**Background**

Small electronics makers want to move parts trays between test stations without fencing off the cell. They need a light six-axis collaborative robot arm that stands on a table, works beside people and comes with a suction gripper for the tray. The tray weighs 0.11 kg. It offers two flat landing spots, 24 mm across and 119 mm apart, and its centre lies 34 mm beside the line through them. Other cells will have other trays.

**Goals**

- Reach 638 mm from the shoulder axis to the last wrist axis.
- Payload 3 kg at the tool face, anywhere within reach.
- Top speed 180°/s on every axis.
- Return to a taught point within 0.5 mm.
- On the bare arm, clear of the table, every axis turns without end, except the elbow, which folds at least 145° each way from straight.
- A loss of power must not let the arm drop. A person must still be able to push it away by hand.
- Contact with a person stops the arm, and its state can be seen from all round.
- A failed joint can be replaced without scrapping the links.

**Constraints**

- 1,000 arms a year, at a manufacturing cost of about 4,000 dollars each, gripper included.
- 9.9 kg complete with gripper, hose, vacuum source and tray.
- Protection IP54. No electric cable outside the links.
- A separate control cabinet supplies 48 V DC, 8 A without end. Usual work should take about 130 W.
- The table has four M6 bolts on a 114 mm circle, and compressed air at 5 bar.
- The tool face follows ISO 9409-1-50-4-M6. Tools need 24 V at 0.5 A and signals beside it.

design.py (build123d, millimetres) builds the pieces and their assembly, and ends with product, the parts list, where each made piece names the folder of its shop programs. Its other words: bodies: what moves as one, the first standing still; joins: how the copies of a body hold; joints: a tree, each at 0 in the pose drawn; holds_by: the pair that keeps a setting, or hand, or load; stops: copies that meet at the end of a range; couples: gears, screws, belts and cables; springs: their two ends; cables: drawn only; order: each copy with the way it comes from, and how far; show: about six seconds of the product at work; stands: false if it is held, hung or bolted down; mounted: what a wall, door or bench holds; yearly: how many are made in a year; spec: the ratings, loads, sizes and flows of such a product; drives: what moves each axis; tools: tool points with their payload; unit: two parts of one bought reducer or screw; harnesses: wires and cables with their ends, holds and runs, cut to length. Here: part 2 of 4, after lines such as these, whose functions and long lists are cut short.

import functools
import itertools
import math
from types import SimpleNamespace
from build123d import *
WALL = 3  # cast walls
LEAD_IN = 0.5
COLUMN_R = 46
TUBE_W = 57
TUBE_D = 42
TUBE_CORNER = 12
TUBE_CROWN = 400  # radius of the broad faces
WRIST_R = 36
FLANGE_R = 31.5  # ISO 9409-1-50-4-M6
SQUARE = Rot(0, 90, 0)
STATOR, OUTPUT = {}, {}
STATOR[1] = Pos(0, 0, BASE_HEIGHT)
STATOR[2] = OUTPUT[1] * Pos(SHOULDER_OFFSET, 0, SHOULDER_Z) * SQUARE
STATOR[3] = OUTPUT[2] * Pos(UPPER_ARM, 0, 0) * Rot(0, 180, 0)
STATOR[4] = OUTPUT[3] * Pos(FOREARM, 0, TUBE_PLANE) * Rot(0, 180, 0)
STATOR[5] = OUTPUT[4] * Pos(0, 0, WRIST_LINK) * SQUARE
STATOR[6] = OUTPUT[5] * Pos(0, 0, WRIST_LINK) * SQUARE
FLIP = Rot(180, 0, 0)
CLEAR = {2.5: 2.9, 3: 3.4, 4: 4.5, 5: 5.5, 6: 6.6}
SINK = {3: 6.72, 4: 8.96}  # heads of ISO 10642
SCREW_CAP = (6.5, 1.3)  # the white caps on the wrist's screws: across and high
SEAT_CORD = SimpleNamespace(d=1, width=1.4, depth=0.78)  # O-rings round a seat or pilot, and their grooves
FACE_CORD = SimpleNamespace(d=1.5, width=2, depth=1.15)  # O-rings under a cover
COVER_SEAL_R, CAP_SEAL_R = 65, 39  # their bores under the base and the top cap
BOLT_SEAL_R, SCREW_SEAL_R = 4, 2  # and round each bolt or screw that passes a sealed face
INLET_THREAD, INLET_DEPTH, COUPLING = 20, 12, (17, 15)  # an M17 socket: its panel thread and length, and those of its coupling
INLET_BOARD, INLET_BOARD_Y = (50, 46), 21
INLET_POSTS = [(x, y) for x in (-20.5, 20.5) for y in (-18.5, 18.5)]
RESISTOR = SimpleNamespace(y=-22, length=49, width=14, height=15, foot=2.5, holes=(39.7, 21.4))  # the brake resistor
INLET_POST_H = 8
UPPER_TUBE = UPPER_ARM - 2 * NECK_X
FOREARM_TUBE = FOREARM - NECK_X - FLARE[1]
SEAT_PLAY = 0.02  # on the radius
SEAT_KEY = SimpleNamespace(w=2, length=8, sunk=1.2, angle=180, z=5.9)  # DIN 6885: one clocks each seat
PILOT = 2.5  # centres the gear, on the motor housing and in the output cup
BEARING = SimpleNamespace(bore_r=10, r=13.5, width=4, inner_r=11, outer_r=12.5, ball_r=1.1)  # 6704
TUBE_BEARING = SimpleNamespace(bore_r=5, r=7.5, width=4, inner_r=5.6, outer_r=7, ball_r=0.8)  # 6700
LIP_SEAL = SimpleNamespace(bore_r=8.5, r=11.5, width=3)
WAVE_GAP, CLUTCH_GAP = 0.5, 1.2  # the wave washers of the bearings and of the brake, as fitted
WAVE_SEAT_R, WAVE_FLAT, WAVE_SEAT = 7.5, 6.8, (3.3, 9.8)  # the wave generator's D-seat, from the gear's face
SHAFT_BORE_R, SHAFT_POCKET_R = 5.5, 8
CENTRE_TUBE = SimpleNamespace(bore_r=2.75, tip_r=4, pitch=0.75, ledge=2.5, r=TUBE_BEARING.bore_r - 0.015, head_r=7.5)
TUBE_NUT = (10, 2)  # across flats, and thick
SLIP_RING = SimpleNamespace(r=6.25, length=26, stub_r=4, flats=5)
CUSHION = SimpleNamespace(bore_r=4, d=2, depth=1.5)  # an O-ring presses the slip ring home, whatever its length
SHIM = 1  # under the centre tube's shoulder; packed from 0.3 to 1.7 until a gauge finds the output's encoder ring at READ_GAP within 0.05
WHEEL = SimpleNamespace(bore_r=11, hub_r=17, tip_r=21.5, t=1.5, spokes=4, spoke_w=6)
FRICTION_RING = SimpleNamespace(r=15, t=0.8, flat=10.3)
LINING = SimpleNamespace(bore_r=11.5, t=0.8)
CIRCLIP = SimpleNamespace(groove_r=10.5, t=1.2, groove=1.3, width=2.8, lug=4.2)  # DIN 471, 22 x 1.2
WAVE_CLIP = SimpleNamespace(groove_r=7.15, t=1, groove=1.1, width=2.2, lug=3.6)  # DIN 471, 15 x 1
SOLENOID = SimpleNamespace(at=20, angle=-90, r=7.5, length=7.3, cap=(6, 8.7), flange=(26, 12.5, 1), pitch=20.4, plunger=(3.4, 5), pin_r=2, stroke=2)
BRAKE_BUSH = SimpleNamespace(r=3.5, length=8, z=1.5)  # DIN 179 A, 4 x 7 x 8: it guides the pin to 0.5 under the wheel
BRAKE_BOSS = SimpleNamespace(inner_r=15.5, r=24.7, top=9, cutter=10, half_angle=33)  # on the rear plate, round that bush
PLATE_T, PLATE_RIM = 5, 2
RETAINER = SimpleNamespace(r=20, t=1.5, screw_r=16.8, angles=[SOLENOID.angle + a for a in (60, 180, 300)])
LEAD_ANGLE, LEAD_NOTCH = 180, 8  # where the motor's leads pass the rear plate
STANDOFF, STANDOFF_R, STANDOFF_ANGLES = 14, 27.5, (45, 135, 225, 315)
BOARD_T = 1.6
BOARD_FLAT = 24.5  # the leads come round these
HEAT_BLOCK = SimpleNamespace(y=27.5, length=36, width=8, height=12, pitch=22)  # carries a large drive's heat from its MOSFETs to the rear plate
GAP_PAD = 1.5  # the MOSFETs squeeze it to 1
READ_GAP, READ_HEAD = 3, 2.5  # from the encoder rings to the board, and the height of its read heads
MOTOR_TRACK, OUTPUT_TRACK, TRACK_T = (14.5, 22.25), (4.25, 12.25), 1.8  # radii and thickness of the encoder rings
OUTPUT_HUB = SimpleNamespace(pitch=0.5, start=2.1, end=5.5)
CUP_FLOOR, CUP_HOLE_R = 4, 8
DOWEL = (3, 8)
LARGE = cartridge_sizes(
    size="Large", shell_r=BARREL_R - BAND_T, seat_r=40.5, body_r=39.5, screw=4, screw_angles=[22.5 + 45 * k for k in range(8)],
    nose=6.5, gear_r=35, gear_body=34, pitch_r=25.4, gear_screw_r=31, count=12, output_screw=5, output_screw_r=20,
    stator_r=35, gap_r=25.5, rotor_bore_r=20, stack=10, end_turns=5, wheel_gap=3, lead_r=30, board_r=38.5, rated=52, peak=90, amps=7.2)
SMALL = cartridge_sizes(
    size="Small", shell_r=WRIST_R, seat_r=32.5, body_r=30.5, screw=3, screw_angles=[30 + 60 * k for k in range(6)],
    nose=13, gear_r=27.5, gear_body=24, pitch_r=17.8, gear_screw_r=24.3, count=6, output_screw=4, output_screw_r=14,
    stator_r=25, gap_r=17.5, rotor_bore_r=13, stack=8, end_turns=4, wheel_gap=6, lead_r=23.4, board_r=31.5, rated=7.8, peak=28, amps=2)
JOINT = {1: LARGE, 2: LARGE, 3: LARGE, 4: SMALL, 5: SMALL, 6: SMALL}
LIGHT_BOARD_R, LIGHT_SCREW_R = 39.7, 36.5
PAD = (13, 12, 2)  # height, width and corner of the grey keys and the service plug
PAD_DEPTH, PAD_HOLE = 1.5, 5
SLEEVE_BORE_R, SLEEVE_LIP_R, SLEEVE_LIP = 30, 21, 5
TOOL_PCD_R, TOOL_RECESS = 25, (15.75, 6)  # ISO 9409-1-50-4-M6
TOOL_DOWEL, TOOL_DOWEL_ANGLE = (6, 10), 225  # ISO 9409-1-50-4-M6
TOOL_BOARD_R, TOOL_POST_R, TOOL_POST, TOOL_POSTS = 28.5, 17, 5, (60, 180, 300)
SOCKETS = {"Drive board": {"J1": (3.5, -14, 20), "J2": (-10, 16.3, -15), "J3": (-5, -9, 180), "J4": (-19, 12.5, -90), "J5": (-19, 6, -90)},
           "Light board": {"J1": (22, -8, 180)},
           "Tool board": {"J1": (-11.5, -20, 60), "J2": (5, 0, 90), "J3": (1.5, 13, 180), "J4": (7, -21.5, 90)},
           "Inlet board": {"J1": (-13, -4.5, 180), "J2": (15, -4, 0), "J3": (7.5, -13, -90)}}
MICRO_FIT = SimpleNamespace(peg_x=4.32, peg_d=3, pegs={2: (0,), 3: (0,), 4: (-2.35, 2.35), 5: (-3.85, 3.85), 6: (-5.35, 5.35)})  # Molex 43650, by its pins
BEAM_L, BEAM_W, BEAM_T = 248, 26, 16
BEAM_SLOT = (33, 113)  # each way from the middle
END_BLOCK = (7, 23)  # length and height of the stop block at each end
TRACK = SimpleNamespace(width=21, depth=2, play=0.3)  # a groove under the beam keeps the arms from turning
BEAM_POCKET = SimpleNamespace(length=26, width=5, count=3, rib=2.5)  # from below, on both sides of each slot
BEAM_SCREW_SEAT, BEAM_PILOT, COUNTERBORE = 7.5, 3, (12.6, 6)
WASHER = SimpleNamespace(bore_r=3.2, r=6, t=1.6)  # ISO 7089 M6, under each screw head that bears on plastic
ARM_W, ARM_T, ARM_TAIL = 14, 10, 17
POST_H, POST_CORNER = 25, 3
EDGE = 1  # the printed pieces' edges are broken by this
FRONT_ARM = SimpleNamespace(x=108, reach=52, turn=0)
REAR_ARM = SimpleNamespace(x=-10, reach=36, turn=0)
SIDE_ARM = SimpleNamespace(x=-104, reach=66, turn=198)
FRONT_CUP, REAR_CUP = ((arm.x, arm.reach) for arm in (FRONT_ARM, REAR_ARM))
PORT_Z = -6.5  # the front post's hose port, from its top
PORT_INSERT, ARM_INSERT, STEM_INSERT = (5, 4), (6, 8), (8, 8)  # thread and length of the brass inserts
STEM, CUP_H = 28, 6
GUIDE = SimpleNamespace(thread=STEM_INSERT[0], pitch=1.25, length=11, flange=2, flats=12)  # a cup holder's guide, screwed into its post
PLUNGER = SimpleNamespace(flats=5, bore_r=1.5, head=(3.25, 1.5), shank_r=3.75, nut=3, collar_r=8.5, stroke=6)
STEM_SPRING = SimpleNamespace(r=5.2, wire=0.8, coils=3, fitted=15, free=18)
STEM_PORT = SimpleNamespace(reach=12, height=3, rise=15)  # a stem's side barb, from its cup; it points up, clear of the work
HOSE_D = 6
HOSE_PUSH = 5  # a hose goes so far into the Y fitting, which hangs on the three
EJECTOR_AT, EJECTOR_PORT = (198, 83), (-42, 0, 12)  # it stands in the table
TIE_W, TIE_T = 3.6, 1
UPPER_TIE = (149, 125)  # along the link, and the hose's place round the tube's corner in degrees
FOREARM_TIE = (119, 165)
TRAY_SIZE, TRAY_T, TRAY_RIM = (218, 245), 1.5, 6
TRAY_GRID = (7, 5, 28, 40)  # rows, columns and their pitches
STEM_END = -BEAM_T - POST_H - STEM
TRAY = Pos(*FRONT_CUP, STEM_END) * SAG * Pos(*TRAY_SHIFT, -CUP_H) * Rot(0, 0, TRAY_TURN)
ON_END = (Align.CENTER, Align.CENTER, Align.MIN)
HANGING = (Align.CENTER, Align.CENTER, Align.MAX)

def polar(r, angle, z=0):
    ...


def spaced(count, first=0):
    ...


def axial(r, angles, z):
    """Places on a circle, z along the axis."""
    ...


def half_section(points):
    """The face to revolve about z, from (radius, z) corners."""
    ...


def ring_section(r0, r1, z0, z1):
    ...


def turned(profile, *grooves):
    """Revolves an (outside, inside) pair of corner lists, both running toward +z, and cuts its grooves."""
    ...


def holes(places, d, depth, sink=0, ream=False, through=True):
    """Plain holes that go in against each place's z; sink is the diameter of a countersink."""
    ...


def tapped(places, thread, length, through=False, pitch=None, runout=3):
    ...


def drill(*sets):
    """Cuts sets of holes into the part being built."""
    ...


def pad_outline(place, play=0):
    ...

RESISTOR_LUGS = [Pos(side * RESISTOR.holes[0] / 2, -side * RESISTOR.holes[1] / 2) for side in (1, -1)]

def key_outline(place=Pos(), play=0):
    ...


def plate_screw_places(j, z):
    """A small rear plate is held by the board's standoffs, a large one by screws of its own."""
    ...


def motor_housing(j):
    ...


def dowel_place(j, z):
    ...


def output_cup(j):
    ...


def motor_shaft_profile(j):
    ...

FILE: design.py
def motor_shaft_grooves(j):
    """For the circlips behind the clutch and before the wave generator."""
    rear, front = j.clip_z - CIRCLIP.t, j.nose + WAVE_SEAT[1]
    return (CIRCLIP.groove_r, WHEEL.bore_r, rear, rear + CIRCLIP.groove), (WAVE_CLIP.groove_r, WAVE_SEAT_R + 0.1, front, front + WAVE_CLIP.groove)


def motor_shaft(j):
    with BuildPart() as shaft:
        turned(motor_shaft_profile(j), *motor_shaft_grooves(j))
        with Locations((WAVE_FLAT, 0, j.nose + WAVE_SEAT[0] + 1)):
            Box(2, 2 * WAVE_SEAT_R, WAVE_SEAT[1], align=(Align.MIN, Align.CENTER, Align.MIN), mode=Mode.SUBTRACT)
        with Locations((FRICTION_RING.flat, 0, j.clutch_z)):
            Box(2, 2 * WHEEL.bore_r, j.clutch_z - j.rear_bearing_z, align=(Align.MIN, Align.CENTER, Align.MAX), mode=Mode.SUBTRACT)
    return shaft.part


def rear_plate_profile(j):
    pilot, boss, lip = j.stator_r, BRAKE_BOSS, BEARING.width - 0.04  # the bearing stands proud, for its retainer to clamp
    outside = [(j.body_r - 0.3, 0), (j.body_r, 0.3), (j.body_r, PLATE_RIM), (pilot, PLATE_RIM), (pilot, PLATE_T - LEAD_IN), (pilot - 0.3, PLATE_T),
               *[(boss.r, PLATE_T)] * (j is LARGE), (boss.r, boss.top)]
    return outside, [(BEARING.r + 0.3, 0), (BEARING.r, 0.3), (BEARING.r, lip), (BEARING.outer_r, lip), (BEARING.outer_r, PLATE_T), (boss.inner_r, PLATE_T), (boss.inner_r, boss.top)]


BRAKE_AT = Rot(0, 0, SOLENOID.angle) * Pos(SOLENOID.at, 0)
SOLENOID_EARS = [Pos(0, side * SOLENOID.pitch / 2) for side in (1, -1)]
HEAT_BLOCK_AT = Pos(0, HEAT_BLOCK.y)
HEAT_BLOCK_HOLES = tapped([Pos(side * HEAT_BLOCK.pitch / 2, 0) for side in (1, -1)], 3, 6.5)
HEAT_BLOCK_SCREWS = [HEAT_BLOCK_AT * p * Pos(0, 0, PLATE_T) for p in HEAT_BLOCK_HOLES.places]


def retainer_screw_places(z):
    return [p * FLIP for p in axial(RETAINER.screw_r, RETAINER.angles, z)]


def rear_plate_holes(j):
    sets = [holes(plate_screw_places(j, 0), CLEAR[2.5], PLATE_RIM), tapped(retainer_screw_places(0), 2.5, PLATE_T, through=True),
            tapped([BRAKE_AT * ear * FLIP for ear in SOLENOID_EARS], 2.5, PLATE_T, through=True), holes([BRAKE_AT * FLIP], 2 * BRAKE_BUSH.r, BRAKE_BOSS.top, ream=True)]
    if j is LARGE:
        sets += [tapped([p * FLIP for p in axial(STANDOFF_R, STANDOFF_ANGLES, 0)], 2.5, PLATE_T, through=True), holes(HEAT_BLOCK_SCREWS, CLEAR[3], PLATE_T)]
    return sets


def rear_plate(j):
    with BuildPart() as plate:
        turned(rear_plate_profile(j))
        with BuildSketch(Plane.XY.offset(PLATE_T)):  # of the turned rib, only the brake's boss stays
            with BuildLine(mode=Mode.PRIVATE):
                rib = CenterArc((0, 0), SOLENOID.at, SOLENOID.angle + BRAKE_BOSS.half_angle, 360 - 2 * BRAKE_BOSS.half_angle)
            SlotArc(rib, BRAKE_BOSS.cutter)
        extrude(amount=BRAKE_BOSS.top, mode=Mode.SUBTRACT)
        with BuildSketch():
            with PolarLocations(j.lead_r + 1 + LEAD_NOTCH, 1, LEAD_ANGLE):
                SlotCenterToCenter(2 * LEAD_NOTCH, LEAD_NOTCH)
        extrude(amount=PLATE_T, mode=Mode.SUBTRACT)
        drill(*rear_plate_holes(j))
    return plate.part


def make_heat_block():
    """Screwed to the rear plate on thermal paste."""
    with BuildPart() as block:
        Box(HEAT_BLOCK.length, HEAT_BLOCK.width, HEAT_BLOCK.height, align=HANGING)
        drill(HEAT_BLOCK_HOLES)
    return block.part


def make_bearing_retainer():
    """Clamps the rear bearing in its plate, so that it takes the gear's thrust both ways. It is open beside the solenoid."""
    with BuildPart() as retainer:
        with BuildSketch():
            Circle(RETAINER.r)
            Circle(BEARING.outer_r, mode=Mode.SUBTRACT)
            with PolarLocations(SOLENOID.at, 1, SOLENOID.angle):
                Rectangle(2 * SOLENOID.at, 2 * SOLENOID.r + 2, mode=Mode.SUBTRACT)
                Rectangle(SOLENOID.flange[1] + 2, 2 * RETAINER.r, mode=Mode.SUBTRACT)
            with Locations(*axial(RETAINER.screw_r, RETAINER.angles, 0)):
                Circle(CLEAR[2.5] / 2, mode=Mode.SUBTRACT)
        extrude(amount=RETAINER.t)
    return retainer.part


def centre_tube_profile(j):
    t, rear, pocket, front = CENTRE_TUBE, j.slip_ring_z, j.pocket_z, j.floor_z + TUBE_NUT[1] + 1
    bore, shoulder = SLIP_RING.r + SEAT_PLAY, j.floor_z - t.ledge - SHIM
    outside = [(t.head_r - 0.3, rear), (t.head_r, rear + 0.3), (t.head_r, pocket + 2), (TUBE_BEARING.inner_r, pocket + 2), (TUBE_BEARING.inner_r, j.tube_bearing_z - 0.5),
               (t.r, j.tube_bearing_z - 0.5), (t.r, shoulder), (t.tip_r, shoulder), (t.tip_r, front - 0.4), (t.tip_r - 0.4, front)]
    return outside, [(bore + 0.3, rear), (bore, rear + 0.3), (bore, pocket), (t.bore_r, pocket), (t.bore_r, front)]


def centre_tube(j):
    """Turns with the output: it brings its angle to the board, carries the slip ring and shields the wires.
    A nut draws it against shims on a ledge in the gear's output ring."""
    with BuildPart() as tube:
        turned(centre_tube_profile(j))
    return tube.part


def make_brake_wheel():
    with BuildPart() as wheel:
        with BuildSketch() as star:
            Circle(WHEEL.hub_r)
            with PolarLocations(0, WHEEL.spokes):
                Rectangle(WHEEL.tip_r - 0.1, WHEEL.spoke_w, align=(Align.MIN, Align.CENTER))
            fillet(star.vertices(), 0.8)
            Circle(WHEEL.bore_r + 0.1, mode=Mode.SUBTRACT)
        extrude(amount=WHEEL.t)
    return wheel.part


def plain_ring(r0, r1, height, edge=0):
    with BuildPart() as ring:
        revolve(ring_section(r0, r1, 0, height), Axis.Z)
        if edge:
            chamfer(ring.edges().filter_by(GeomType.CIRCLE), edge)
    return ring.part


def make_friction_ring():
    """One on each side of the lined brake wheel; the shaft's flat drives them."""
    with BuildPart() as ring:
        with BuildSketch():
            Circle(FRICTION_RING.r)
            Circle(WHEEL.bore_r + 0.1, mode=Mode.SUBTRACT)
            with Locations((FRICTION_RING.flat + 0.1, 0)):
                Rectangle(1, WHEEL.bore_r, align=(Align.MIN, Align.CENTER))
        extrude(amount=FRICTION_RING.t)
    return ring.part


# ---------------------------------------------------------------- bare boards
def peg_holes(board, **pins):
    """For the locating pegs of the bus and motor sockets."""
    return [holes([Pos(x, y, BOARD_T) * Rot(0, 0, turn) * Pos(MICRO_FIT.peg_x, side) for side in MICRO_FIT.pegs[pins[ref]]], MICRO_FIT.peg_d, BOARD_T)
            for ref, (x, y, turn) in SOCKETS[board].items() if ref in pins]


def round_board(r, screw_r, angles, pegs):
    with BuildPart() as board:
        Cylinder(r, BOARD_T, align=ON_END)
        drill(holes(axial(screw_r, angles, BOARD_T), 2.7, BOARD_T), *pegs)
    return board.part


def servo_board(j):
    with BuildPart() as board:
        add(round_board(j.board_r, STANDOFF_R, STANDOFF_ANGLES, peg_holes("Drive board", J1=6, J2=6, J3=3)))
        Box(2 * BOARD_FLAT, 3 * j.board_r, BOARD_T, align=ON_END, mode=Mode.INTERSECT)
        with BuildSketch():  # holds the slip ring's spindle by its flats
            RectangleRounded(2 * SLIP_RING.stub_r + 0.2, SLIP_RING.flats + 0.1, 1)
        extrude(amount=BOARD_T, mode=Mode.SUBTRACT)
    return board.part


def make_drive_board():
    return servo_board(LARGE)


def make_wrist_drive_board():
    return servo_board(SMALL)


def make_light_board():
    return round_board(LIGHT_BOARD_R, LIGHT_SCREW_R, spaced(4, 45), peg_holes("Light board", J1=4))


def make_tool_board():
    return round_board(TOOL_BOARD_R, TOOL_POST_R, TOOL_POSTS, peg_holes("Tool board", J1=6))


def make_inlet_board():
    with BuildPart() as board:
        with BuildSketch():
            RectangleRounded(*INLET_BOARD, 3)
            with Locations(*INLET_POSTS):
                Circle(1.6, mode=Mode.SUBTRACT)
        extrude(amount=BOARD_T)
        drill(*peg_holes("Inlet board", J1=6, J2=5, J3=2))
    return board.part


# ---------------------------------------------------------------- gripper
PORT_BOSS = (5, 1.5)  # radius and height of the boss round the front post's port
PORT = Pos(0, FRONT_ARM.reach + ARM_W / 2 + PORT_BOSS[1], PORT_Z) * Rot(-90, 0, 0)
TOP_PORT = Pos(0, SIDE_ARM.reach)
BEAM_DOWEL = polar(TOOL_PCD_R, TOOL_DOWEL_ANGLE)[:2]
BEAM_DOWEL_HOLE = holes([Pos(*BEAM_DOWEL)], TOOL_DOWEL[0] - 0.05, BEAM_SCREW_SEAT, ream=True)
ARM_INSERT_AT = Pos(REAR_ARM.x, 0, TRACK.depth - BEAM_T) * FLIP
BEAM_SCREWS = [p * FLIP for p in axial(TOOL_PCD_R, spaced(2), -BEAM_SCREW_SEAT)]


def insert_hole(place, insert, depth):
    return holes([place], insert[0] + 1, depth, through=False)


def port_hole(place):
    return insert_hole(place, PORT_INSERT, 2 * PORT_INSERT[1])


def gripper_arm(sizes, sunk):
    """Hangs under the beam, with its tongue in the track; its post takes a sprung cup holder from below."""
    with BuildPart() as arm:
        with BuildSketch():
            with Locations((0, -ARM_TAIL)):
                RectangleRounded(ARM_W, ARM_TAIL + sizes.reach + ARM_W / 2, POST_CORNER, align=(Align.CENTER, Align.MIN))
            if sunk:  # a boss round the screw's head
                Circle(COUNTERBORE[0] / 2 + 2 * EDGE)
        extrude(amount=-ARM_T)
        with BuildSketch():
            with Locations((0, sizes.reach)):
                RectangleRounded(ARM_W, ARM_W, POST_CORNER)
        extrude(amount=-POST_H)
        chamfer(arm.edges().group_by(Axis.Z)[-1], EDGE / 2)
        with BuildSketch() as tongue:
            Rectangle(ARM_W - 2 * EDGE, 2 * ARM_TAIL)
            Rectangle(BEAM_W, TRACK.width - TRACK.play, rotation=-sizes.turn, mode=Mode.INTERSECT)
            fillet(tongue.vertices(), EDGE)
        extrude(amount=TRACK.depth - TRACK.play)
        chamfer(arm.edges().group_by(Axis.Z)[-1], LEAD_IN)
        Hole(CLEAR[6] / 2)
        drill(insert_hole(Pos(0, sizes.reach, -POST_H) * FLIP, STEM_INSERT, GUIDE.length + PLUNGER.stroke + 3))  # the stem has room to rise
        if sunk:
            drill(holes([Pos(0, 0, -ARM_T) * FLIP], *COUNTERBORE))
    return arm.part


def make_front_arm():
    with BuildPart() as arm:
        add(gripper_arm(FRONT_ARM, sunk=False))
        with Locations(PORT):
            Cylinder(PORT_BOSS[0], POST_CORNER, align=HANGING)
        drill(port_hole(PORT))
    return arm.part


def make_rear_arm():
    with BuildPart() as arm:
        add(gripper_arm(REAR_ARM, sunk=True))
        drill(holes([Pos(-ARM_W / 2, REAR_ARM.reach, PORT_Z) * SQUARE * FLIP], 2, ARM_W / 2))  # a vent behind the stem
    return arm.part


def make_side_arm():
    with BuildPart() as arm:
        add(gripper_arm(SIDE_ARM, sunk=True))
        drill(port_hole(TOP_PORT))
    return arm.part


def make_gripper_beam():
    """A slotted rail across the flange, with a stop block at each end."""
    span, pocket = BEAM_L - 2 * END_BLOCK[0], BEAM_POCKET
    with BuildPart() as beam:
        with BuildSketch(Plane.XZ):
            Rectangle(BEAM_L, END_BLOCK[1], align=(Align.CENTER, Align.MAX))
            with Locations((0, -BEAM_T)):
                RectangleRounded(span, BEAM_T, EDGE, align=(Align.CENTER, Align.MAX), mode=Mode.SUBTRACT)
        extrude(amount=BEAM_W / 2, both=True)
        chamfer(beam.edges().filter_by(lambda e: e.center().Z > -EDGE or abs(e.center().X) > BEAM_L / 2 - EDGE), EDGE)
        with BuildSketch():  # ear for the flange's dowel
            with Locations((BEAM_DOWEL[0], BEAM_DOWEL[1] / 2)):
                SlotCenterToCenter(-BEAM_DOWEL[1], 2 * TOOL_DOWEL[0], rotation=90)
        extrude(amount=-BEAM_SCREW_SEAT)
        with BuildSketch():  # pilot in the flange's recess
            Circle(TOOL_RECESS[0] - 0.2)
            Rectangle(2 * FLANGE_R, BEAM_W - 6 * EDGE, mode=Mode.INTERSECT)
        extrude(amount=BEAM_PILOT)
        chamfer(beam.edges().group_by(Axis.Z)[-1], LEAD_IN)
        with BuildSketch(Plane.XY.offset(TRACK.depth - BEAM_T)):
            RectangleRounded(span - 4 * EDGE, TRACK.width, EDGE)
        extrude(amount=-TRACK.depth, mode=Mode.SUBTRACT)
        with BuildSketch():
            with GridLocations(sum(BEAM_SLOT), 0, 2, 1):
                SlotOverall(BEAM_SLOT[1] - BEAM_SLOT[0], CLEAR[6])
        extrude(amount=-BEAM_T, mode=Mode.SUBTRACT)
        with BuildSketch(Plane.XY.offset(-pocket.rib)):
            with GridLocations(sum(BEAM_SLOT), TRACK.width - pocket.width, 2, 2):
                with GridLocations(pocket.length + pocket.rib, 0, pocket.count, 1):
                    SlotOverall(pocket.length, pocket.width)
        extrude(amount=pocket.rib - BEAM_T, mode=Mode.SUBTRACT)
        with Locations(*BEAM_SCREWS):
            Hole(CLEAR[6] / 2)
            Cylinder(COUNTERBORE[0] / 2, BEAM_T, align=ON_END, mode=Mode.SUBTRACT)
        drill(BEAM_DOWEL_HOLE, insert_hole(ARM_INSERT_AT, ARM_INSERT, BEAM_T + BEAM_PILOT))
    return beam.part


# ---------------------------------------------------------------- bought: gear units and motors
def circular_spline(j):
    with BuildPart() as ring:
        revolve(half_section([(j.pitch_r + 2.2, 0), (j.gear_r - LEAD_IN, 0), (j.gear_r, 1.5), (j.gear_r, WAVE_SEAT[1]), (j.pitch_r + 0.1, WAVE_SEAT[1]),
                              (j.pitch_r + 0.1, PILOT + 0.3), (j.pitch_r + 2, PILOT + 0.3), (j.pitch_r + 2, 0.2)]), Axis.Z)
        drill(holes(axial(j.gear_screw_r, spaced(j.count), WAVE_SEAT[1]), CLEAR[3], WAVE_SEAT[1]))
    return ring.part


def raceway(j, r):
    """The V of the crossed rollers, from the front to the back."""
    return [(r, j.gear_body - 1), (r + 2, j.gear_body - 3), (r, j.gear_body - 5)]


def roller_outer_ring(j):
    with BuildPart() as ring:
        r = j.output_r + 0.1
        revolve(half_section([(r, WAVE_SEAT[1]), (j.gear_r, WAVE_SEAT[1]), (j.gear_r, j.gear_body - 0.4), (j.gear_r - 0.4, j.gear_body), (r, j.gear_body), *raceway(j, r)]), Axis.Z)
        drill(holes(axial(j.gear_screw_r, spaced(j.count), j.gear_body), CLEAR[3], j.gear_body))
    return ring.part


def gear_output_holes(j):
    return tapped(axial(j.output_screw_r, j.screw_angles, j.gear_length), j.output_screw, 7.5)


def roller_inner_ring(j):
    with BuildPart() as ring:
        r, bore, hole, ledge = j.output_r - 0.015, TUBE_BEARING.bore_r, CENTRE_TUBE.tip_r + 0.1, j.gear_length - CENTRE_TUBE.ledge
        revolve(half_section([(hole, j.gear_length), (r - 0.2, j.gear_length), (r, j.gear_length - 0.2), *raceway(j, r), (r, j.gear_body - 6),
                              (bore + LEAD_IN, j.gear_body - 6), (bore, j.gear_body - 6 + LEAD_IN), (bore, ledge), (hole, ledge)]), Axis.Z)
        drill(gear_output_holes(j), holes([dowel_place(j, j.gear_length)], DOWEL[0] + 0.02, DOWEL[1] - CUP_FLOOR + 0.5))
    return ring.part


def flexspline(j):
    with BuildPart() as cup:
        end, boss = j.gear_body - 6, 0.6 * j.pitch_r
        revolve(half_section([(j.pitch_r, WAVE_SEAT[0]), (j.pitch_r, end - 1), (boss, end - 1), (boss, end), (SHAFT_BORE_R, end), (SHAFT_BORE_R, end - 3), (boss, end - 3),
                              (boss, end - 1.5), (j.pitch_r - 0.5, end - 1.5), (j.pitch_r - 0.5, WAVE_SEAT[0])]), Axis.Z)
    return cup.part


def wave_generator(j):
    with BuildPart() as cam:
        with BuildSketch(Plane.XY.offset(WAVE_SEAT[0])):
            Ellipse(j.pitch_r - 0.6, j.pitch_r - 1)
            Circle(WAVE_SEAT_R, mode=Mode.SUBTRACT)
        extrude(amount=WAVE_SEAT[1] - WAVE_SEAT[0])
        chamfer(cam.edges().filter_by(GeomType.CIRCLE).sort_by(Axis.Z)[0], 0.4)
        with Locations((WAVE_FLAT + 0.03, 0, WAVE_SEAT[0] + 1.5)):
            Box(2, WAVE_SEAT_R, WAVE_SEAT[1] - WAVE_SEAT[0] - 1.5, align=(Align.MIN, Align.CENTER, Align.MIN))
    return cam.part


def stator_slots(j):
    with BuildSketch() as slots:
        with PolarLocations(j.gap_r + 1, 18):
            Rectangle(j.stator_r - j.gap_r - 3.2, 3.6, align=(Align.MIN, Align.CENTER))
    return slots.sketch


def stator(j):
    with BuildPart() as stack:
        add(plain_ring(j.gap_r, j.stator_r, j.stack, 0.3))
        extrude(stator_slots(j), j.stack, mode=Mode.SUBTRACT)
    return stack.part


def windings(j):
    """Potted end turns on both faces of the stack, and the sleeve that leads the phases past the brake wheel."""
    with BuildPart() as coils:
        inner, outer = j.gap_r + 0.5, j.stator_r - 1.8
        revolve(ring_section(inner, outer, -j.end_turns, 0), Axis.Z)
        revolve(ring_section(inner, outer, j.stack, j.stack + j.end_turns), Axis.Z)
        extrude(stator_slots(j), j.stack)
        with Locations(Rot(0, 0, LEAD_ANGLE) * Pos(j.lead_r, 0, -1)):
            Box(2, 5.5, j.stack_z - j.stack - 1 - j.lead_z, align=HANGING)
    return coils.part


def rotor(j):
    return plain_ring(j.rotor_bore_r, j.gap_r - 0.6, j.stack, 0.3)


# ---------------------------------------------------------------- the two sizes of cartridge
def make_large_motor_housing():
    return motor_housing(LARGE)


def make_small_motor_housing():
    return motor_housing(SMALL)


def make_large_output_cup():
    return output_cup(LARGE)


def make_small_output_cup():
    return output_cup(SMALL)


def make_large_motor_shaft():
    return motor_shaft(LARGE)


def make_small_motor_shaft():
    return motor_shaft(SMALL)


def make_large_rear_plate():
    return rear_plate(LARGE)


def make_small_rear_plate():
    return rear_plate(SMALL)


def make_large_centre_tube():
    return centre_tube(LARGE)


def make_small_centre_tube():
    return centre_tube(SMALL)


def make_large_circular_spline():
    return circular_spline(LARGE)


def make_small_circular_spline():
    return circular_spline(SMALL)


def make_large_roller_outer_ring():
    return roller_outer_ring(LARGE)


def make_small_roller_outer_ring():
    return roller_outer_ring(SMALL)


def make_large_roller_inner_ring():
    return roller_inner_ring(LARGE)


def make_small_roller_inner_ring():
    return roller_inner_ring(SMALL)


def make_large_flexspline():
    return flexspline(LARGE)


def make_small_flexspline():
    return flexspline(SMALL)


def make_large_wave_generator():
    return wave_generator(LARGE)


def make_small_wave_generator():
    return wave_generator(SMALL)


def make_large_stator():
    return stator(LARGE)


def make_small_stator():
    return stator(SMALL)


def make_large_windings():
    return windings(LARGE)


def make_small_windings():
    return windings(SMALL)


def make_large_rotor():
    return rotor(LARGE)


def make_small_rotor():
    return rotor(SMALL)


def make_large_joint_seal():
    return lip_seal(LARGE.seal)


def make_small_joint_seal():
    return lip_seal(SMALL.seal)


def make_large_seat_seal():
    return o_ring(LARGE.seal_r - SEAT_CORD.d, SEAT_CORD)


def make_small_seat_seal():
    return o_ring(SMALL.seal_r - SEAT_CORD.d, SEAT_CORD)


# ---------------------------------------------------------------- bought: the rest of a cartridge
def ball_track(b, play, mode):
    with Locations((0, 0, b.width / 2)):
        Torus((b.bore_r + b.r) / 2, b.ball_r + play, mode=mode)


def inner_ring(b):
    with BuildPart() as ring:
        add(plain_ring(b.bore_r, b.inner_r + 0.2, b.width, 0.25))
        ball_track(b, 0.02, Mode.SUBTRACT)
    return ring.part


def outer_ring(b):
    with BuildPart() as ring:
        add(plain_ring(b.outer_r - 0.3, b.r, b.width, 0.25))
        revolve(ring_section(b.inner_r + 0.25, b.outer_r, 0.3, b.width - 0.3), Axis.Z)  # cage and seals
        ball_track(b, 0, Mode.ADD)
    return ring.part


def make_bearing_inner_ring():
    return inner_ring(BEARING)


def make_bearing_outer_ring():
    return outer_ring(BEARING)


def make_tube_bearing_inner_ring():
    return inner_ring(TUBE_BEARING)


def make_tube_bearing_outer_ring():
    return outer_ring(TUBE_BEARING)


def wave_washer(r0, r1, gap):
    return plain_ring(r0, r1, gap + 0.1)


def make_preload_washer():
    return wave_washer(11.8, BEARING.r - 0.3, WAVE_GAP)


def make_large_brake_washer():
    return wave_washer(WHEEL.bore_r + 0.2, FRICTION_RING.r - 1, CLUTCH_GAP)


def make_elbow_brake_washer():
    return wave_washer(WHEEL.bore_r + 0.2, FRICTION_RING.r - 1, CLUTCH_GAP)


def make_small_brake_washer():
    return wave_washer(WHEEL.bore_r + 0.2, FRICTION_RING.r - 1, CLUTCH_GAP)

def make_brake_lining():
    return plain_ring(LINING.bore_r, FRICTION_RING.r, LINING.t)


def circlip(c):
    with BuildPart() as clip:
        with BuildSketch():
            with Locations((-0.5, 0)):
                Circle(c.groove_r + c.width - 0.5)
            with Locations(*[(c.groove_r + c.lug / 2 - 0.5, side * (c.lug / 2 + 0.7)) for side in (1, -1)]):
                Circle(c.lug / 2)
                Circle(c.lug / 4, mode=Mode.SUBTRACT)
            Circle(c.groove_r, mode=Mode.SUBTRACT)
            Rectangle(2 * c.groove_r, 1.6, align=(Align.MIN, Align.CENTER), mode=Mode.SUBTRACT)
        extrude(amount=c.t)
    return clip.part


def make_circlip():
    return circlip(CIRCLIP)


def make_wave_generator_circlip():
    return circlip(WAVE_CLIP)


def lip_seal(s):
    with BuildPart() as seal:
        revolve(half_section([(s.bore_r + 0.6, 0), (s.r + 0.05, 0), (s.r + 0.05, s.width), (s.r - 0.9, s.width), (s.r - 0.9, 1), (s.bore_r + 1.2, 1),
                              (s.bore_r + 0.7, s.width - 0.4), (s.bore_r - 0.15, s.width - 0.8)]), Axis.Z)
    return seal.part


def make_lip_seal():
    return lip_seal(LIP_SEAL)


def o_ring(bore_r, cord):
    with BuildPart() as ring:
        Torus(bore_r + cord.d / 2, cord.d / 2)
    return ring.part


def make_flange_seal():
    return o_ring(SLEEVE_LIP_R - SEAT_CORD.d, SEAT_CORD)


def make_cover_seal():
    return o_ring(COVER_SEAL_R, FACE_CORD)


def make_cap_seal():
    return o_ring(CAP_SEAL_R, FACE_CORD)


def make_bolt_seal():
    return o_ring(BOLT_SEAL_R, FACE_CORD)


def make_screw_seal():
    return o_ring(SCREW_SEAL_R, FACE_CORD)


def make_slip_ring_cushion():
    return o_ring(CUSHION.bore_r, CUSHION)


def make_encoder_shim():
    return plain_ring(CENTRE_TUBE.tip_r + 0.05, TUBE_BEARING.bore_r - 0.05, SHIM)


def make_thermal_pad():
    with BuildPart() as pad:
        Box(HEAT_BLOCK.length, HEAT_BLOCK.width - 1, GAP_PAD, align=HANGING)
    return pad.part


def make_seat_key():
    with BuildPart() as key:
        extrude(key_outline(play=0.02), SEAT_KEY.w)  # h9
    return key.part


def make_brake_solenoid():
    """Its 12 V coil gets 48 V for 60 ms, and then pulls with 1.2 N even when hot, against 0.4 N of its spring; a fifth of that voltage holds it."""
    s, (length, width, flange) = SOLENOID, SOLENOID.flange
    with BuildPart() as coil:
        with BuildSketch():
            SlotOverall(length, width, rotation=90)
            with Locations(*SOLENOID_EARS):
                Circle(CLEAR[2.5] / 2, mode=Mode.SUBTRACT)
        extrude(amount=-flange)
        Cylinder(s.r, s.length, align=HANGING)
        Cylinder(*s.cap, align=HANGING)
        Cylinder(s.plunger[0] + 0.1, s.plunger[1] + s.stroke - BRAKE_BUSH.z, align=HANGING, mode=Mode.SUBTRACT)
    return coil.part


def make_brake_pin():
    """Drawn pulled in, as when the arm works; without power its spring puts it between the wheel's spokes, 1.3 deep while one gap passes at full speed.
    To release, the drive first turns the spoke off the pin."""
    with BuildPart() as pin:
        with Locations((0, 0, BRAKE_BUSH.z - SOLENOID.stroke)):
            Cylinder(*SOLENOID.plunger, align=HANGING)
            Cylinder(SOLENOID.pin_r - 0.015, BRAKE_BUSH.length + SOLENOID.stroke, align=ON_END)
        chamfer(pin.edges().sort_by(Axis.Z)[-1], 0.2)
    return pin.part


def make_brake_bush():
    return plain_ring(SOLENOID.pin_r + 0.01, BRAKE_BUSH.r + 0.01, BRAKE_BUSH.length, 0.3)  # F7 inside, n6 outside


def make_motor_encoder_ring():
    """Its hub screws onto the motor shaft, and clamps the rear bearing's inner ring."""
    (inner, outer), bore, hollow, end = MOTOR_TRACK, BEARING.bore_r + 0.005, OUTPUT_TRACK[1] + 0.5, STANDOFF - READ_GAP
    with BuildPart() as ring:
        revolve(half_section([(hollow, 0), (outer, 0), (outer, TRACK_T), (inner - 1, TRACK_T), (inner - 1, TRACK_T + 1.5), (BEARING.inner_r + 0.8, TRACK_T + 1.5),
                              (BEARING.inner_r + 0.8, end - 1), (BEARING.inner_r, end), (bore, end), (bore, TRACK_T + 0.5), (hollow, TRACK_T + 0.5)]), Axis.Z)
    return ring.part


def make_output_encoder_ring():
    """Its hub screws down onto the centre tube's end, and shuts the slip ring in."""
    (inner, outer), bore = OUTPUT_TRACK, CENTRE_TUBE.head_r
    with BuildPart() as ring:
        revolve(half_section([(inner, 0), (outer, 0), (outer, TRACK_T), (bore + 1.5, TRACK_T), (bore + 1.5, OUTPUT_HUB.end), (bore, OUTPUT_HUB.end),
                              (bore, TRACK_T), (inner, TRACK_T)]), Axis.Z)
    return ring.part


def make_slip_ring_barrel():
    with BuildPart() as barrel:
        Cylinder(SLIP_RING.r, SLIP_RING.length, align=ON_END)
        chamfer(barrel.edges().sort_by(Axis.Z)[-1], 0.4)
        Cylinder(SLIP_RING.stub_r + 0.05, SLIP_RING.length - 2, align=ON_END, mode=Mode.SUBTRACT)
    return barrel.part


def make_slip_ring_spindle():
    stub = TRACK_T + READ_GAP + BOARD_T
    with BuildPart() as spindle:
        with BuildSketch():
            Circle(SLIP_RING.stub_r)
            Rectangle(3 * SLIP_RING.stub_r, SLIP_RING.flats, mode=Mode.INTERSECT)
        extrude(amount=-stub)
        Cylinder(SLIP_RING.stub_r, SLIP_RING.length - 2.1, align=ON_END)
    return spindle.part


def make_brake_resistor():
    r = RESISTOR
    with BuildPart() as resistor:
        Box(r.length, r.width, r.height, align=ON_END)
        chamfer(resistor.edges().filter_by(Axis.X).group_by(Axis.Z)[-1], 3)
        with BuildSketch():
            with Locations(*RESISTOR_LUGS):
                Rectangle(r.length - r.holes[0], r.holes[1] - r.width + 0.2)
                Circle(1.6, mode=Mode.SUBTRACT)
        extrude(amount=r.foot)
    return resistor.part


# ---------------------------------------------------------------- bought: sockets and keys
def hexagon(across_flats, z=0):
    with BuildSketch(Plane.XY.offset(z)) as outline:
        RegularPolygon(across_flats / 2, 6, major_radius=False)
    return outline.sketch


def make_supply_socket():
    with BuildPart() as socket:
        Cylinder(INLET_THREAD / 2, INLET_DEPTH, align=HANGING)
        extrude(hexagon(23), 4)
        Cylinder(COUPLING[0] / 2, COUPLING[1], align=ON_END)
    return socket.part


PLUG_EXIT = (-36, 0, 32)  # where the cable leaves the angled plug, from the socket's face


def make_supply_plug():
    with BuildPart() as plug:
        with Locations((0, 0, 4.5)):
            Cylinder(10.5, PLUG_EXIT[2] + 6, align=ON_END)
        with Locations(Pos(*PLUG_EXIT) * SQUARE):
            Cone(7, 9.5, -PLUG_EXIT[0], align=ON_END)
        Cylinder(COUPLING[0] / 2, COUPLING[1], align=ON_END, mode=Mode.SUBTRACT)
    return plug.part


def make_tool_socket():
    with BuildPart() as socket:
        Cylinder(7.2, 2.2, align=ON_END)
        chamfer(socket.edges().sort_by(Axis.Z)[-1], 0.6)
        Cylinder(5, 8, align=HANGING)
        revolve(ring_section(3.3, 4.6, 0.4, 2.2), Axis.Z, mode=Mode.SUBTRACT)
        drill(holes([Pos(0, 0, 2.2), *axial(2.1, spaced(7), 2.2)], 0.9, 4))
    return socket.part


def grey_pad(r):
    """Lies in a pocket of a barrel of radius r, 0.2 proud of its skin."""
    with BuildPart() as pad:
        extrude(pad_outline(Pos(), 0.1), WALL)
        with Locations(Pos(0, 0, PAD_DEPTH - r) * SQUARE):
            Cylinder(r + 0.2, 2 * PAD[0], mode=Mode.INTERSECT)
        Cylinder(PAD_HOLE / 2 + 0.05, 4, align=HANGING)
    return pad.part


def make_side_key():
    return grey_pad(WRIST_R)


def make_service_plug():
    with BuildPart() as plug:
        add(grey_pad(COLUMN_R))
        with Locations((0, 0, PAD_DEPTH - WALL - 0.5)):  # its barb
            Cone(PAD_HOLE / 2, PAD_HOLE / 2 + 0.5, 2, align=HANGING)
    return plug.part


# ---------------------------------------------------------------- bought: vacuum parts, ties and the tray
SPRING_SEAT = -GUIDE.flange - STEM_SPRING.fitted  # on a stem's nut, from its post
SIDE_BARB = Pos(0, 0, STEM_PORT.height - STEM) * Rot(STEM_PORT.rise - 90, 0, 0) * Pos(0, 0, STEM_PORT.reach)


def make_stem_guide():
    with BuildPart() as guide:
        Cylinder(GUIDE.thread / 2, GUIDE.length, align=ON_END)
        chamfer(guide.edges().sort_by(Axis.Z)[-1], LEAD_IN)
        extrude(hexagon(GUIDE.flats), -GUIDE.flange)
        extrude(hexagon(PLUNGER.flats + 0.04), GUIDE.length, both=True, mode=Mode.SUBTRACT)  # keeps the stem from turning
    return guide.part


def make_stem_spring():
    """Free coils between two closed and ground ends. It presses with 3 N as fitted, and with 9.5 N at the end of the stroke."""
    s, steps = STEM_SPRING, 16
    end = s.wire + 0.2  # the rise of an end coil

    def height(turns):
        free = min(max(turns - 1, 0), s.coils)
        return (turns - free) * end + free * (s.fitted - 2 * end) / s.coils

    with BuildPart() as spring:
        with BuildLine() as coil:
            Spline(*[polar(s.r, 360 * k / steps, height(k / steps)) for k in range((s.coils + 2) * steps + 1)])
        with BuildSketch(Plane(coil.line @ 0, z_dir=coil.line % 0)):
            Circle(s.wire / 2)
        sweep(path=coil.line)
        Box(3 * s.r, 3 * s.r, s.fitted, align=ON_END, mode=Mode.INTERSECT)
    return spring.part


def sprung_stem(side_barb):
    """Slides in its guide. The spring holds its head down on the guide's end; at the end of the stroke its shank meets the flange."""
    p, collar = PLUNGER, SPRING_SEAT - PLUNGER.nut
    with BuildPart() as stem:
        with Locations((0, 0, collar)):
            Cylinder(p.collar_r, STEM + collar, align=HANGING)
        chamfer(stem.edges().filter_by(GeomType.CIRCLE), 1.5)
        extrude(hexagon(GUIDE.flats, collar), p.nut)
        with Locations((0, 0, SPRING_SEAT)):
            Cylinder(p.shank_r, STEM_SPRING.fitted - p.stroke, align=ON_END)
        extrude(hexagon(p.flats, SPRING_SEAT), GUIDE.length - SPRING_SEAT)
        with Locations((0, 0, GUIDE.length)):  # its head
            Cylinder(*p.head, align=ON_END)
        with Locations((0, 0, -STEM)):  # the cup's nipple
            Cone(2.4, 2, 1.7, align=HANGING)
        if side_barb:
            with Locations(SIDE_BARB):
                Cone(2.4, 2.1, 7, align=HANGING)
            drill(holes([SIDE_BARB], 2.2, STEM_PORT.reach), holes([Pos(0, 0, collar - 1)], 2 * p.bore_r, STEM))
        else:
            Hole(p.bore_r)
    return stem.part


def make_sprung_stem():
    return sprung_stem(side_barb=False)


def make_barbed_stem():
    return sprung_stem(side_barb=True)


def brass_insert(thread, length):
    with BuildPart() as insert:
        revolve(ring_section(thread / 2, (thread + 1) / 2, -length, 0), Axis.Z)
    return insert.part


def make_port_insert():
    return brass_insert(*PORT_INSERT)


def make_arm_insert():
    return brass_insert(*ARM_INSERT)


def make_stem_insert():
    return brass_insert(*STEM_INSERT)


def make_suction_cup():
    with BuildPart() as cup:
        revolve(half_section([(1.85, 0), (3.2, 0), (7.5, -2.2), (5, -4), (8, -CUP_H), (6.6, -CUP_H), (3.6, -4), (5.4, -2.4), (2.25, -1.8)]), Axis.Z)
    return cup.part


def make_hose_nipple():
    with BuildPart() as nipple:
        Cylinder(2.5, 5, align=HANGING)
        extrude(hexagon(7), 3)
        Hole(1.25)
    return nipple.part


def make_push_in_fitting():
    with BuildPart() as fitting:
        Cylinder(2.5, 4, align=HANGING)
        extrude(hexagon(9), 6)
        Cylinder(4.4, 17, align=ON_END)
        Hole(1.25)
        drill(holes([Pos(0, 0, 17)], 4, 12))
    return fitting.part


def make_blanking_plug():
    with BuildPart() as plug:
        revolve(half_section([(0, -12), (2, -12), (2, 0), (4, 0), (3.6, 10), (1.5, 14), (0, 14)]), Axis.Z)
    return plug.part


Y_LENGTH, Y_PITCH = 22, 10


def make_y_fitting():
    with BuildPart() as fitting:
        Cylinder(5.2, Y_LENGTH / 2, align=ON_END)
        with BuildSketch():
            SlotCenterToCenter(Y_PITCH, 11)
        extrude(amount=-Y_LENGTH / 2)
        with BuildSketch(Plane.XY.offset(-2)):
            SlotCenterToCenter(Y_PITCH, 4.4)
        extrude(amount=-4, mode=Mode.SUBTRACT)
        drill(holes([Pos(0, 0, Y_LENGTH / 2), *axial(Y_PITCH / 2, spaced(2), -3)], 4, Y_LENGTH / 2 + 3),
              holes([Pos(0, 0, Y_LENGTH / 2), *[p * FLIP for p in axial(Y_PITCH / 2, spaced(2), -Y_LENGTH / 2)]], HOSE_D, HOSE_PUSH))
    return fitting.part


def make_vacuum_ejector():
    with BuildPart() as ejector:
        with BuildSketch():
            RectangleRounded(22, 18, 4)
        extrude(amount=35)
        Cylinder(8, 105, align=ON_END)  # silencer
        chamfer(ejector.edges().sort_by(Axis.Z)[-1], 1)
        with Locations(Pos(*EJECTOR_PORT) * SQUARE):
            Cylinder(6.5, -EJECTOR_PORT[0], align=ON_END)
        extrude(Pos(*EJECTOR_PORT) * SQUARE * hexagon(16, 5), 26)
        drill(holes([Pos(*EJECTOR_PORT) * SQUARE * FLIP], HOSE_D, 14))
    return ejector.part


def tube_corners():
    y = TUBE_W / 2 - TUBE_CORNER
    z = TUBE_D / 2 - TUBE_CROWN + math.sqrt((TUBE_CROWN - TUBE_CORNER) ** 2 - y**2)
    return [(y, z), (-y, z), (-y, -z), (y, -z)]


def hose_on_tube(angle):
    """Where the hose lies against a corner of a link tube, in its section."""
    (y, z), (dy, dz, _) = tube_corners()[angle // 90], polar(TUBE_CORNER + HOSE_D / 2, angle)
    return y + dy, z + dz


def taut_outline(circles, grow):
    """The outline of a strap drawn tight round circles (centre, radius)."""
    def rim(circle, angle):
        return Vector(circle[0]) + Vector(polar(circle[1] + grow, angle))

    with BuildSketch() as outline:
        with BuildLine():
            arcs = []
            for circle, run in itertools.groupby(range(20, 380), lambda a: max(circles, key=lambda c: rim(c, a).dot(Vector(polar(1, a))))):
                angles = list(run)
                first, last = angles[0] - 0.25, angles[-1] + 0.25
                arcs.append(ThreePointArc(*[rim(circle, a) for a in (first, (first + last) / 2, last)]))
            for arc, following in zip(arcs, arcs[1:] + arcs[:1]):
                Line(arc @ 1, following @ 0)
        make_face()
    return outline.sketch


def cable_tie(limb, hose, head, tail):
    """A strap round a limb and the hose, with its head on +x."""
    with BuildPart() as tie:
        for grow, mode in ((TIE_T, Mode.ADD), (0, Mode.SUBTRACT)):
            extrude(taut_outline([*limb, (hose, HOSE_D / 2)], grow), TIE_W / 2, both=True, mode=mode)
        with Locations((head + TIE_T / 2, 0, 0)):
            Box(5.5, 5, 6, align=(Align.MIN, Align.CENTER, Align.CENTER))
            Box(tail, TIE_T, TIE_W, align=(Align.MIN, Align.CENTER, Align.CENTER))
    return tie.part


def link_tie(angle, tail):
    corners = [((y, math.copysign(TUBE_D / 2 - TUBE_CORNER, z)), TUBE_CORNER) for y, z in tube_corners()]
    return cable_tie(corners, hose_on_tube(angle), TUBE_W / 2, tail)


def make_upper_arm_tie():
    return link_tie(UPPER_TIE[1], 18)


def make_forearm_tie():
    return link_tie(FOREARM_TIE[1], 9)


def make_wrist_tie():
    return cable_tie([((0, 0), WRIST_R - 0.3)], polar(WRIST_R + HOSE_D / 2, 200)[:2], WRIST_R - 0.3, 7)


def make_tray():
    """The formed parts tray that the gripper carries."""
    (length, width), (rows, columns, row_pitch, column_pitch) = TRAY_SIZE, TRAY_GRID
    with BuildPart() as tray:
        with BuildSketch(Plane.XY.offset(-TRAY_T)):
            RectangleRounded(length, width, 6)
        extrude(amount=TRAY_RIM + TRAY_T)
        chamfer(tray.faces().sort_by(Axis.Z)[-1].edges(), 1.5)
        Box(length - 20, width - 20, TRAY_RIM, align=ON_END, mode=Mode.SUBTRACT)
        with BuildSketch(Plane.XY.offset(-TRAY_T)):  # the rim is hollow
            RectangleRounded(length - 2 * TRAY_T, width - 2 * TRAY_T, 4.5)
            Rectangle(length - 20 + 2 * TRAY_T, width - 20 + 2 * TRAY_T, mode=Mode.SUBTRACT)
        extrude(amount=TRAY_RIM, mode=Mode.SUBTRACT)
        with BuildSketch():  # studs between the parts' places
            with GridLocations(row_pitch, column_pitch, rows, columns):
                RectangleRounded(7, 18, 2)
            with GridLocations(row_pitch, column_pitch, rows - 1, columns + 1):
                RectangleRounded(14, 7, 2)
            lands = [(TRAY.inverse() * Pos(*cup, STEM_END - CUP_H)).position for cup in (FRONT_CUP, REAR_CUP)]
            with Locations(*[(p.X, p.Y) for p in lands]):
                Circle(12, mode=Mode.SUBTRACT)
        extrude(amount=TRAY_RIM - 1)
        with BuildSketch(Plane.XY.offset(-TRAY_T)):  # stacking feet
            with GridLocations(length - 24, width - 24, 2, 2):
                RectangleRounded(20, 20, 4)
                RectangleRounded(20 - 2 * TRAY_T, 20 - 2 * TRAY_T, 2.5, mode=Mode.SUBTRACT)
        extrude(amount=-8)
        with BuildSketch(Plane.XY.offset(-TRAY_T)):
            with GridLocations(length - 14, width / 2 + 10, 2, 2):
                Rectangle(10, 12)
            with GridLocations(0, width - 14, 1, 2):
                Rectangle(16, 10)
        extrude(amount=-2.5)
    return tray.part


# ---------------------------------------------------------------- bought: fasteners
def screw(d, length, head, key):
    """head: the corners of its half section, from the shank outward; key: the hexagon socket."""
    with BuildPart() as bolt:
        top = head[-1][1]
        revolve(half_section([(0, -length), (0.4 * d, -length), (d / 2, 0.1 * d - length), *head, (0, top)]), Axis.Z)
        extrude(hexagon(key, top), -0.4 * d, mode=Mode.SUBTRACT)
    return bolt.part


def cap_screw(d, length):
    r, key = {3: (2.75, 2.5), 5: (4.25, 4), 6: (5, 5)}[d]
    return screw(d, length, [(d / 2, 0), (r, 0), (r, 0.9 * d), (r - 0.1 * d, d)], key)


def countersunk_screw(d, length):
    return screw(d, length, [(d / 2, (d - SINK[d]) / 2), (SINK[d] / 2, 0)], {3: 2, 4: 2.5}[d])


def button_screw(d, length):
    r, height, key = {2.5: (2.35, 1.3, 1.5), 3: (2.85, 1.65, 2)}[d]
    with BuildPart() as bolt:
        with BuildSketch(Plane.XZ):
            with BuildLine():
                Polyline((0.62 * key, height), (0, height), (0, -length), (0.4 * d, -length), (d / 2, 0.1 * d - length), (d / 2, 0), (r, 0), (r, 0.25))
                RadiusArc((r, 0.25), (0.62 * key, height), -r)
            make_face()
        revolve(axis=Axis.Z)
        extrude(hexagon(key, height), -0.35 * d, mode=Mode.SUBTRACT)
    return bolt.part


def hexagon_post(height, stud):
    with BuildPart() as post:
        extrude(hexagon(5), height)
        Cylinder(1.25, stud, align=HANGING)
        drill(holes([Pos(0, 0, height)], 2.5, min(5.5, height - 1)))
    return post.part


def make_shell_screw():
    return countersunk_screw(4, 8)


def make_tube_screw():
    return countersunk_screw(3, 8)


def make_wrist_screw():
    return countersunk_screw(3, 8)


def make_screw_cap():
    r, height = SCREW_CAP[0] / 2, SCREW_CAP[1]
    with BuildPart() as cap:
        with BuildSketch(Plane.XZ):
            with BuildLine():
                Polyline((0, height), (0, 0), (r, 0), (r, height / 2))
                TangentArc((0, height), (r, height / 2), tangent=(1, 0))
            make_face()
        revolve(axis=Axis.Z)
        extrude(hexagon(2.02), -1.1)  # its peg, in the screw's socket
    return cap.part


def make_large_gear_screw():
    return cap_screw(3, 40)


def make_small_gear_screw():
    return cap_screw(3, 30)


def make_large_output_screw():
    return cap_screw(5, 10)


def make_small_output_screw():
    return countersunk_screw(4, 10)


def make_cover_screw():
    return countersunk_screw(3, 10)


def make_earth_screw():
    return screw(4, 8, [(2, 0), (4, 0), (4, 0.8), (3.5, 0.8), (3.5, 4.4), (3.1, 4.8)], 3)


def make_heat_block_screw():
    return button_screw(3, 10)


def make_board_screw():
    return button_screw(2.5, 6)


def make_light_screw():
    return button_screw(2.5, 8)


def make_tool_board_screw():
    return button_screw(2.5, 5)


def make_inlet_board_screw():
    return button_screw(3, 6)


def make_flange_screw():
    return cap_screw(3, 10)


def make_beam_screw():
    return cap_screw(6, 16)


def make_arm_screw():
    return cap_screw(6, 20)


def make_clamp_screw():
    return cap_screw(6, 35)


def make_standoff():
    return hexagon_post(STANDOFF, 6)


def make_short_standoff():
    return hexagon_post(TOOL_POST, 4)


def make_clinch_standoff():
    with BuildPart() as post:
        Cylinder(2.1, INLET_POST_H, align=ON_END)
        Hole(1.5)
    return post.part


def make_clinch_stud():
    with BuildPart() as stud:
        Cylinder(1.5, 8, align=ON_END)
        chamfer(stud.edges().sort_by(Axis.Z)[-1], 0.35)
    return stud.part


def hexagon_nut(d, across_flats, height):
    with BuildPart() as nut:
        extrude(hexagon(across_flats), height)
        Hole(d / 2)
    return nut.part


def make_resistor_nut():
    return hexagon_nut(3, 5.5, 2.4)


def make_tube_nut():
    return hexagon_nut(2 * CENTRE_TUBE.tip_r, *TUBE_NUT)


def dowel_pin(d, length):
    with BuildPart() as pin:
        Cylinder(d / 2, length, align=ON_END)
        chamfer(pin.edges().filter_by(GeomType.CIRCLE), 0.1 * d)
    return pin.part


def make_dowel():
    return dowel_pin(*DOWEL)


def make_tool_dowel():
    return dowel_pin(*TOOL_DOWEL)


def make_washer():
    with BuildPart() as washer:
        revolve(ring_section(WASHER.bore_r, WASHER.r, 0, WASHER.t), Axis.Z)
    return washer.part


def make_thumb_nut():
    with BuildPart() as nut:
        Cylinder(9, 6, align=ON_END)
        fillet(nut.edges().filter_by(GeomType.CIRCLE), 1.5)
        Hole(3)
    return nut.part


# ---------------------------------------------------------------- where each copy sits, on which body, and when it goes in
LINKS = ["base", "column", "upper arm", "forearm", "wrist 1 link", "wrist 2 link", "tool"]
AXES = {1: "J1 base", 2: "J2 shoulder", 3: "J3 elbow", 4: "J4 wrist 1", 5: "J5 wrist 2", 6: "J6 wrist 3"}
CLOSED_BY = {1: "Column-1", 2: "Link end-1", 3: "Link end-3", 4: "Wrist shell-1", 5: "Wrist shell-2", 6: "@tool"}
LONG_LINKS = {2: ("Upper arm tube", UPPER_TUBE, "Link end", STATOR[3] * FLIP), 3: ("Forearm tube", FOREARM_TUBE, "Forearm end", STATOR[4])}
PLACES, BODIES, JOINS = {}, {link: [] for link in LINKS}, []


def point(frame, *xyz):
    return [round(v, 3) for v in (frame * Pos(*xyz)).position]


def way(frame, *xyz):
    return [round(v, 6) for v in (frame * Pos(*xyz)).position - frame.position]


def fit(piece, body, *places):
    """Adds copies of a piece to a body, and gives their names."""
    first = len(PLACES.setdefault(piece, [])) + 1
    PLACES[piece] += places
    names = [f"{piece}-{first + k}" for k in range(len(places))]
    BODIES.setdefault(body, []).extend(names)
    return names


def sized(n, piece):
    """Joint n's copy of a piece that comes in two sizes."""
    return f"{JOINT[n].size} {piece}-{(n - 1) % 3 + 1}"


def join(copies, other, how):
    JOINS.extend([copy, other[0], how] for copy in copies)


def put(copies, frame=None, side=(0, 0, 1), travel=60):
    return {"put": copies} if frame is None else {"put": copies, "from": way(frame, *side), "travel": travel}


def screwed(piece, body, frame, places, travel=40):
    """Fits screws, and gives their steps: those that go in the same way share one."""
    steps = {}
    for name, place in zip(fit(piece, body, *[frame * p for p in places]), places):
        steps.setdefault(tuple(way(frame * place, 0, 0, 1)), []).append(name)
    return [{"put": names, "from": list(side), "travel": travel} for side, names in steps.items()]


def group(name, *steps):
    return {"group": name, "steps": list(steps)}


def stretched(piece, body, frame, groove):
    """Fits an O-ring into a seat's groove, and gives its step."""
    return {"put": fit(piece, body, frame * Pos(0, 0, sum(groove[2:]) / 2)), "in_place": "opened"}


def recessed(piece, body, frame, places):
    """Fits O-rings into the recesses round bolts or screws."""
    return fit(piece, body, *[frame * place * Pos(0, 0, -FACE_CORD.depth / 2) for place in places])


def drive(n):
    """Joint n's drive board."""
    return f"Drive board-{n}" if JOINT[n] is LARGE else f"Wrist drive board-{n - 3}"
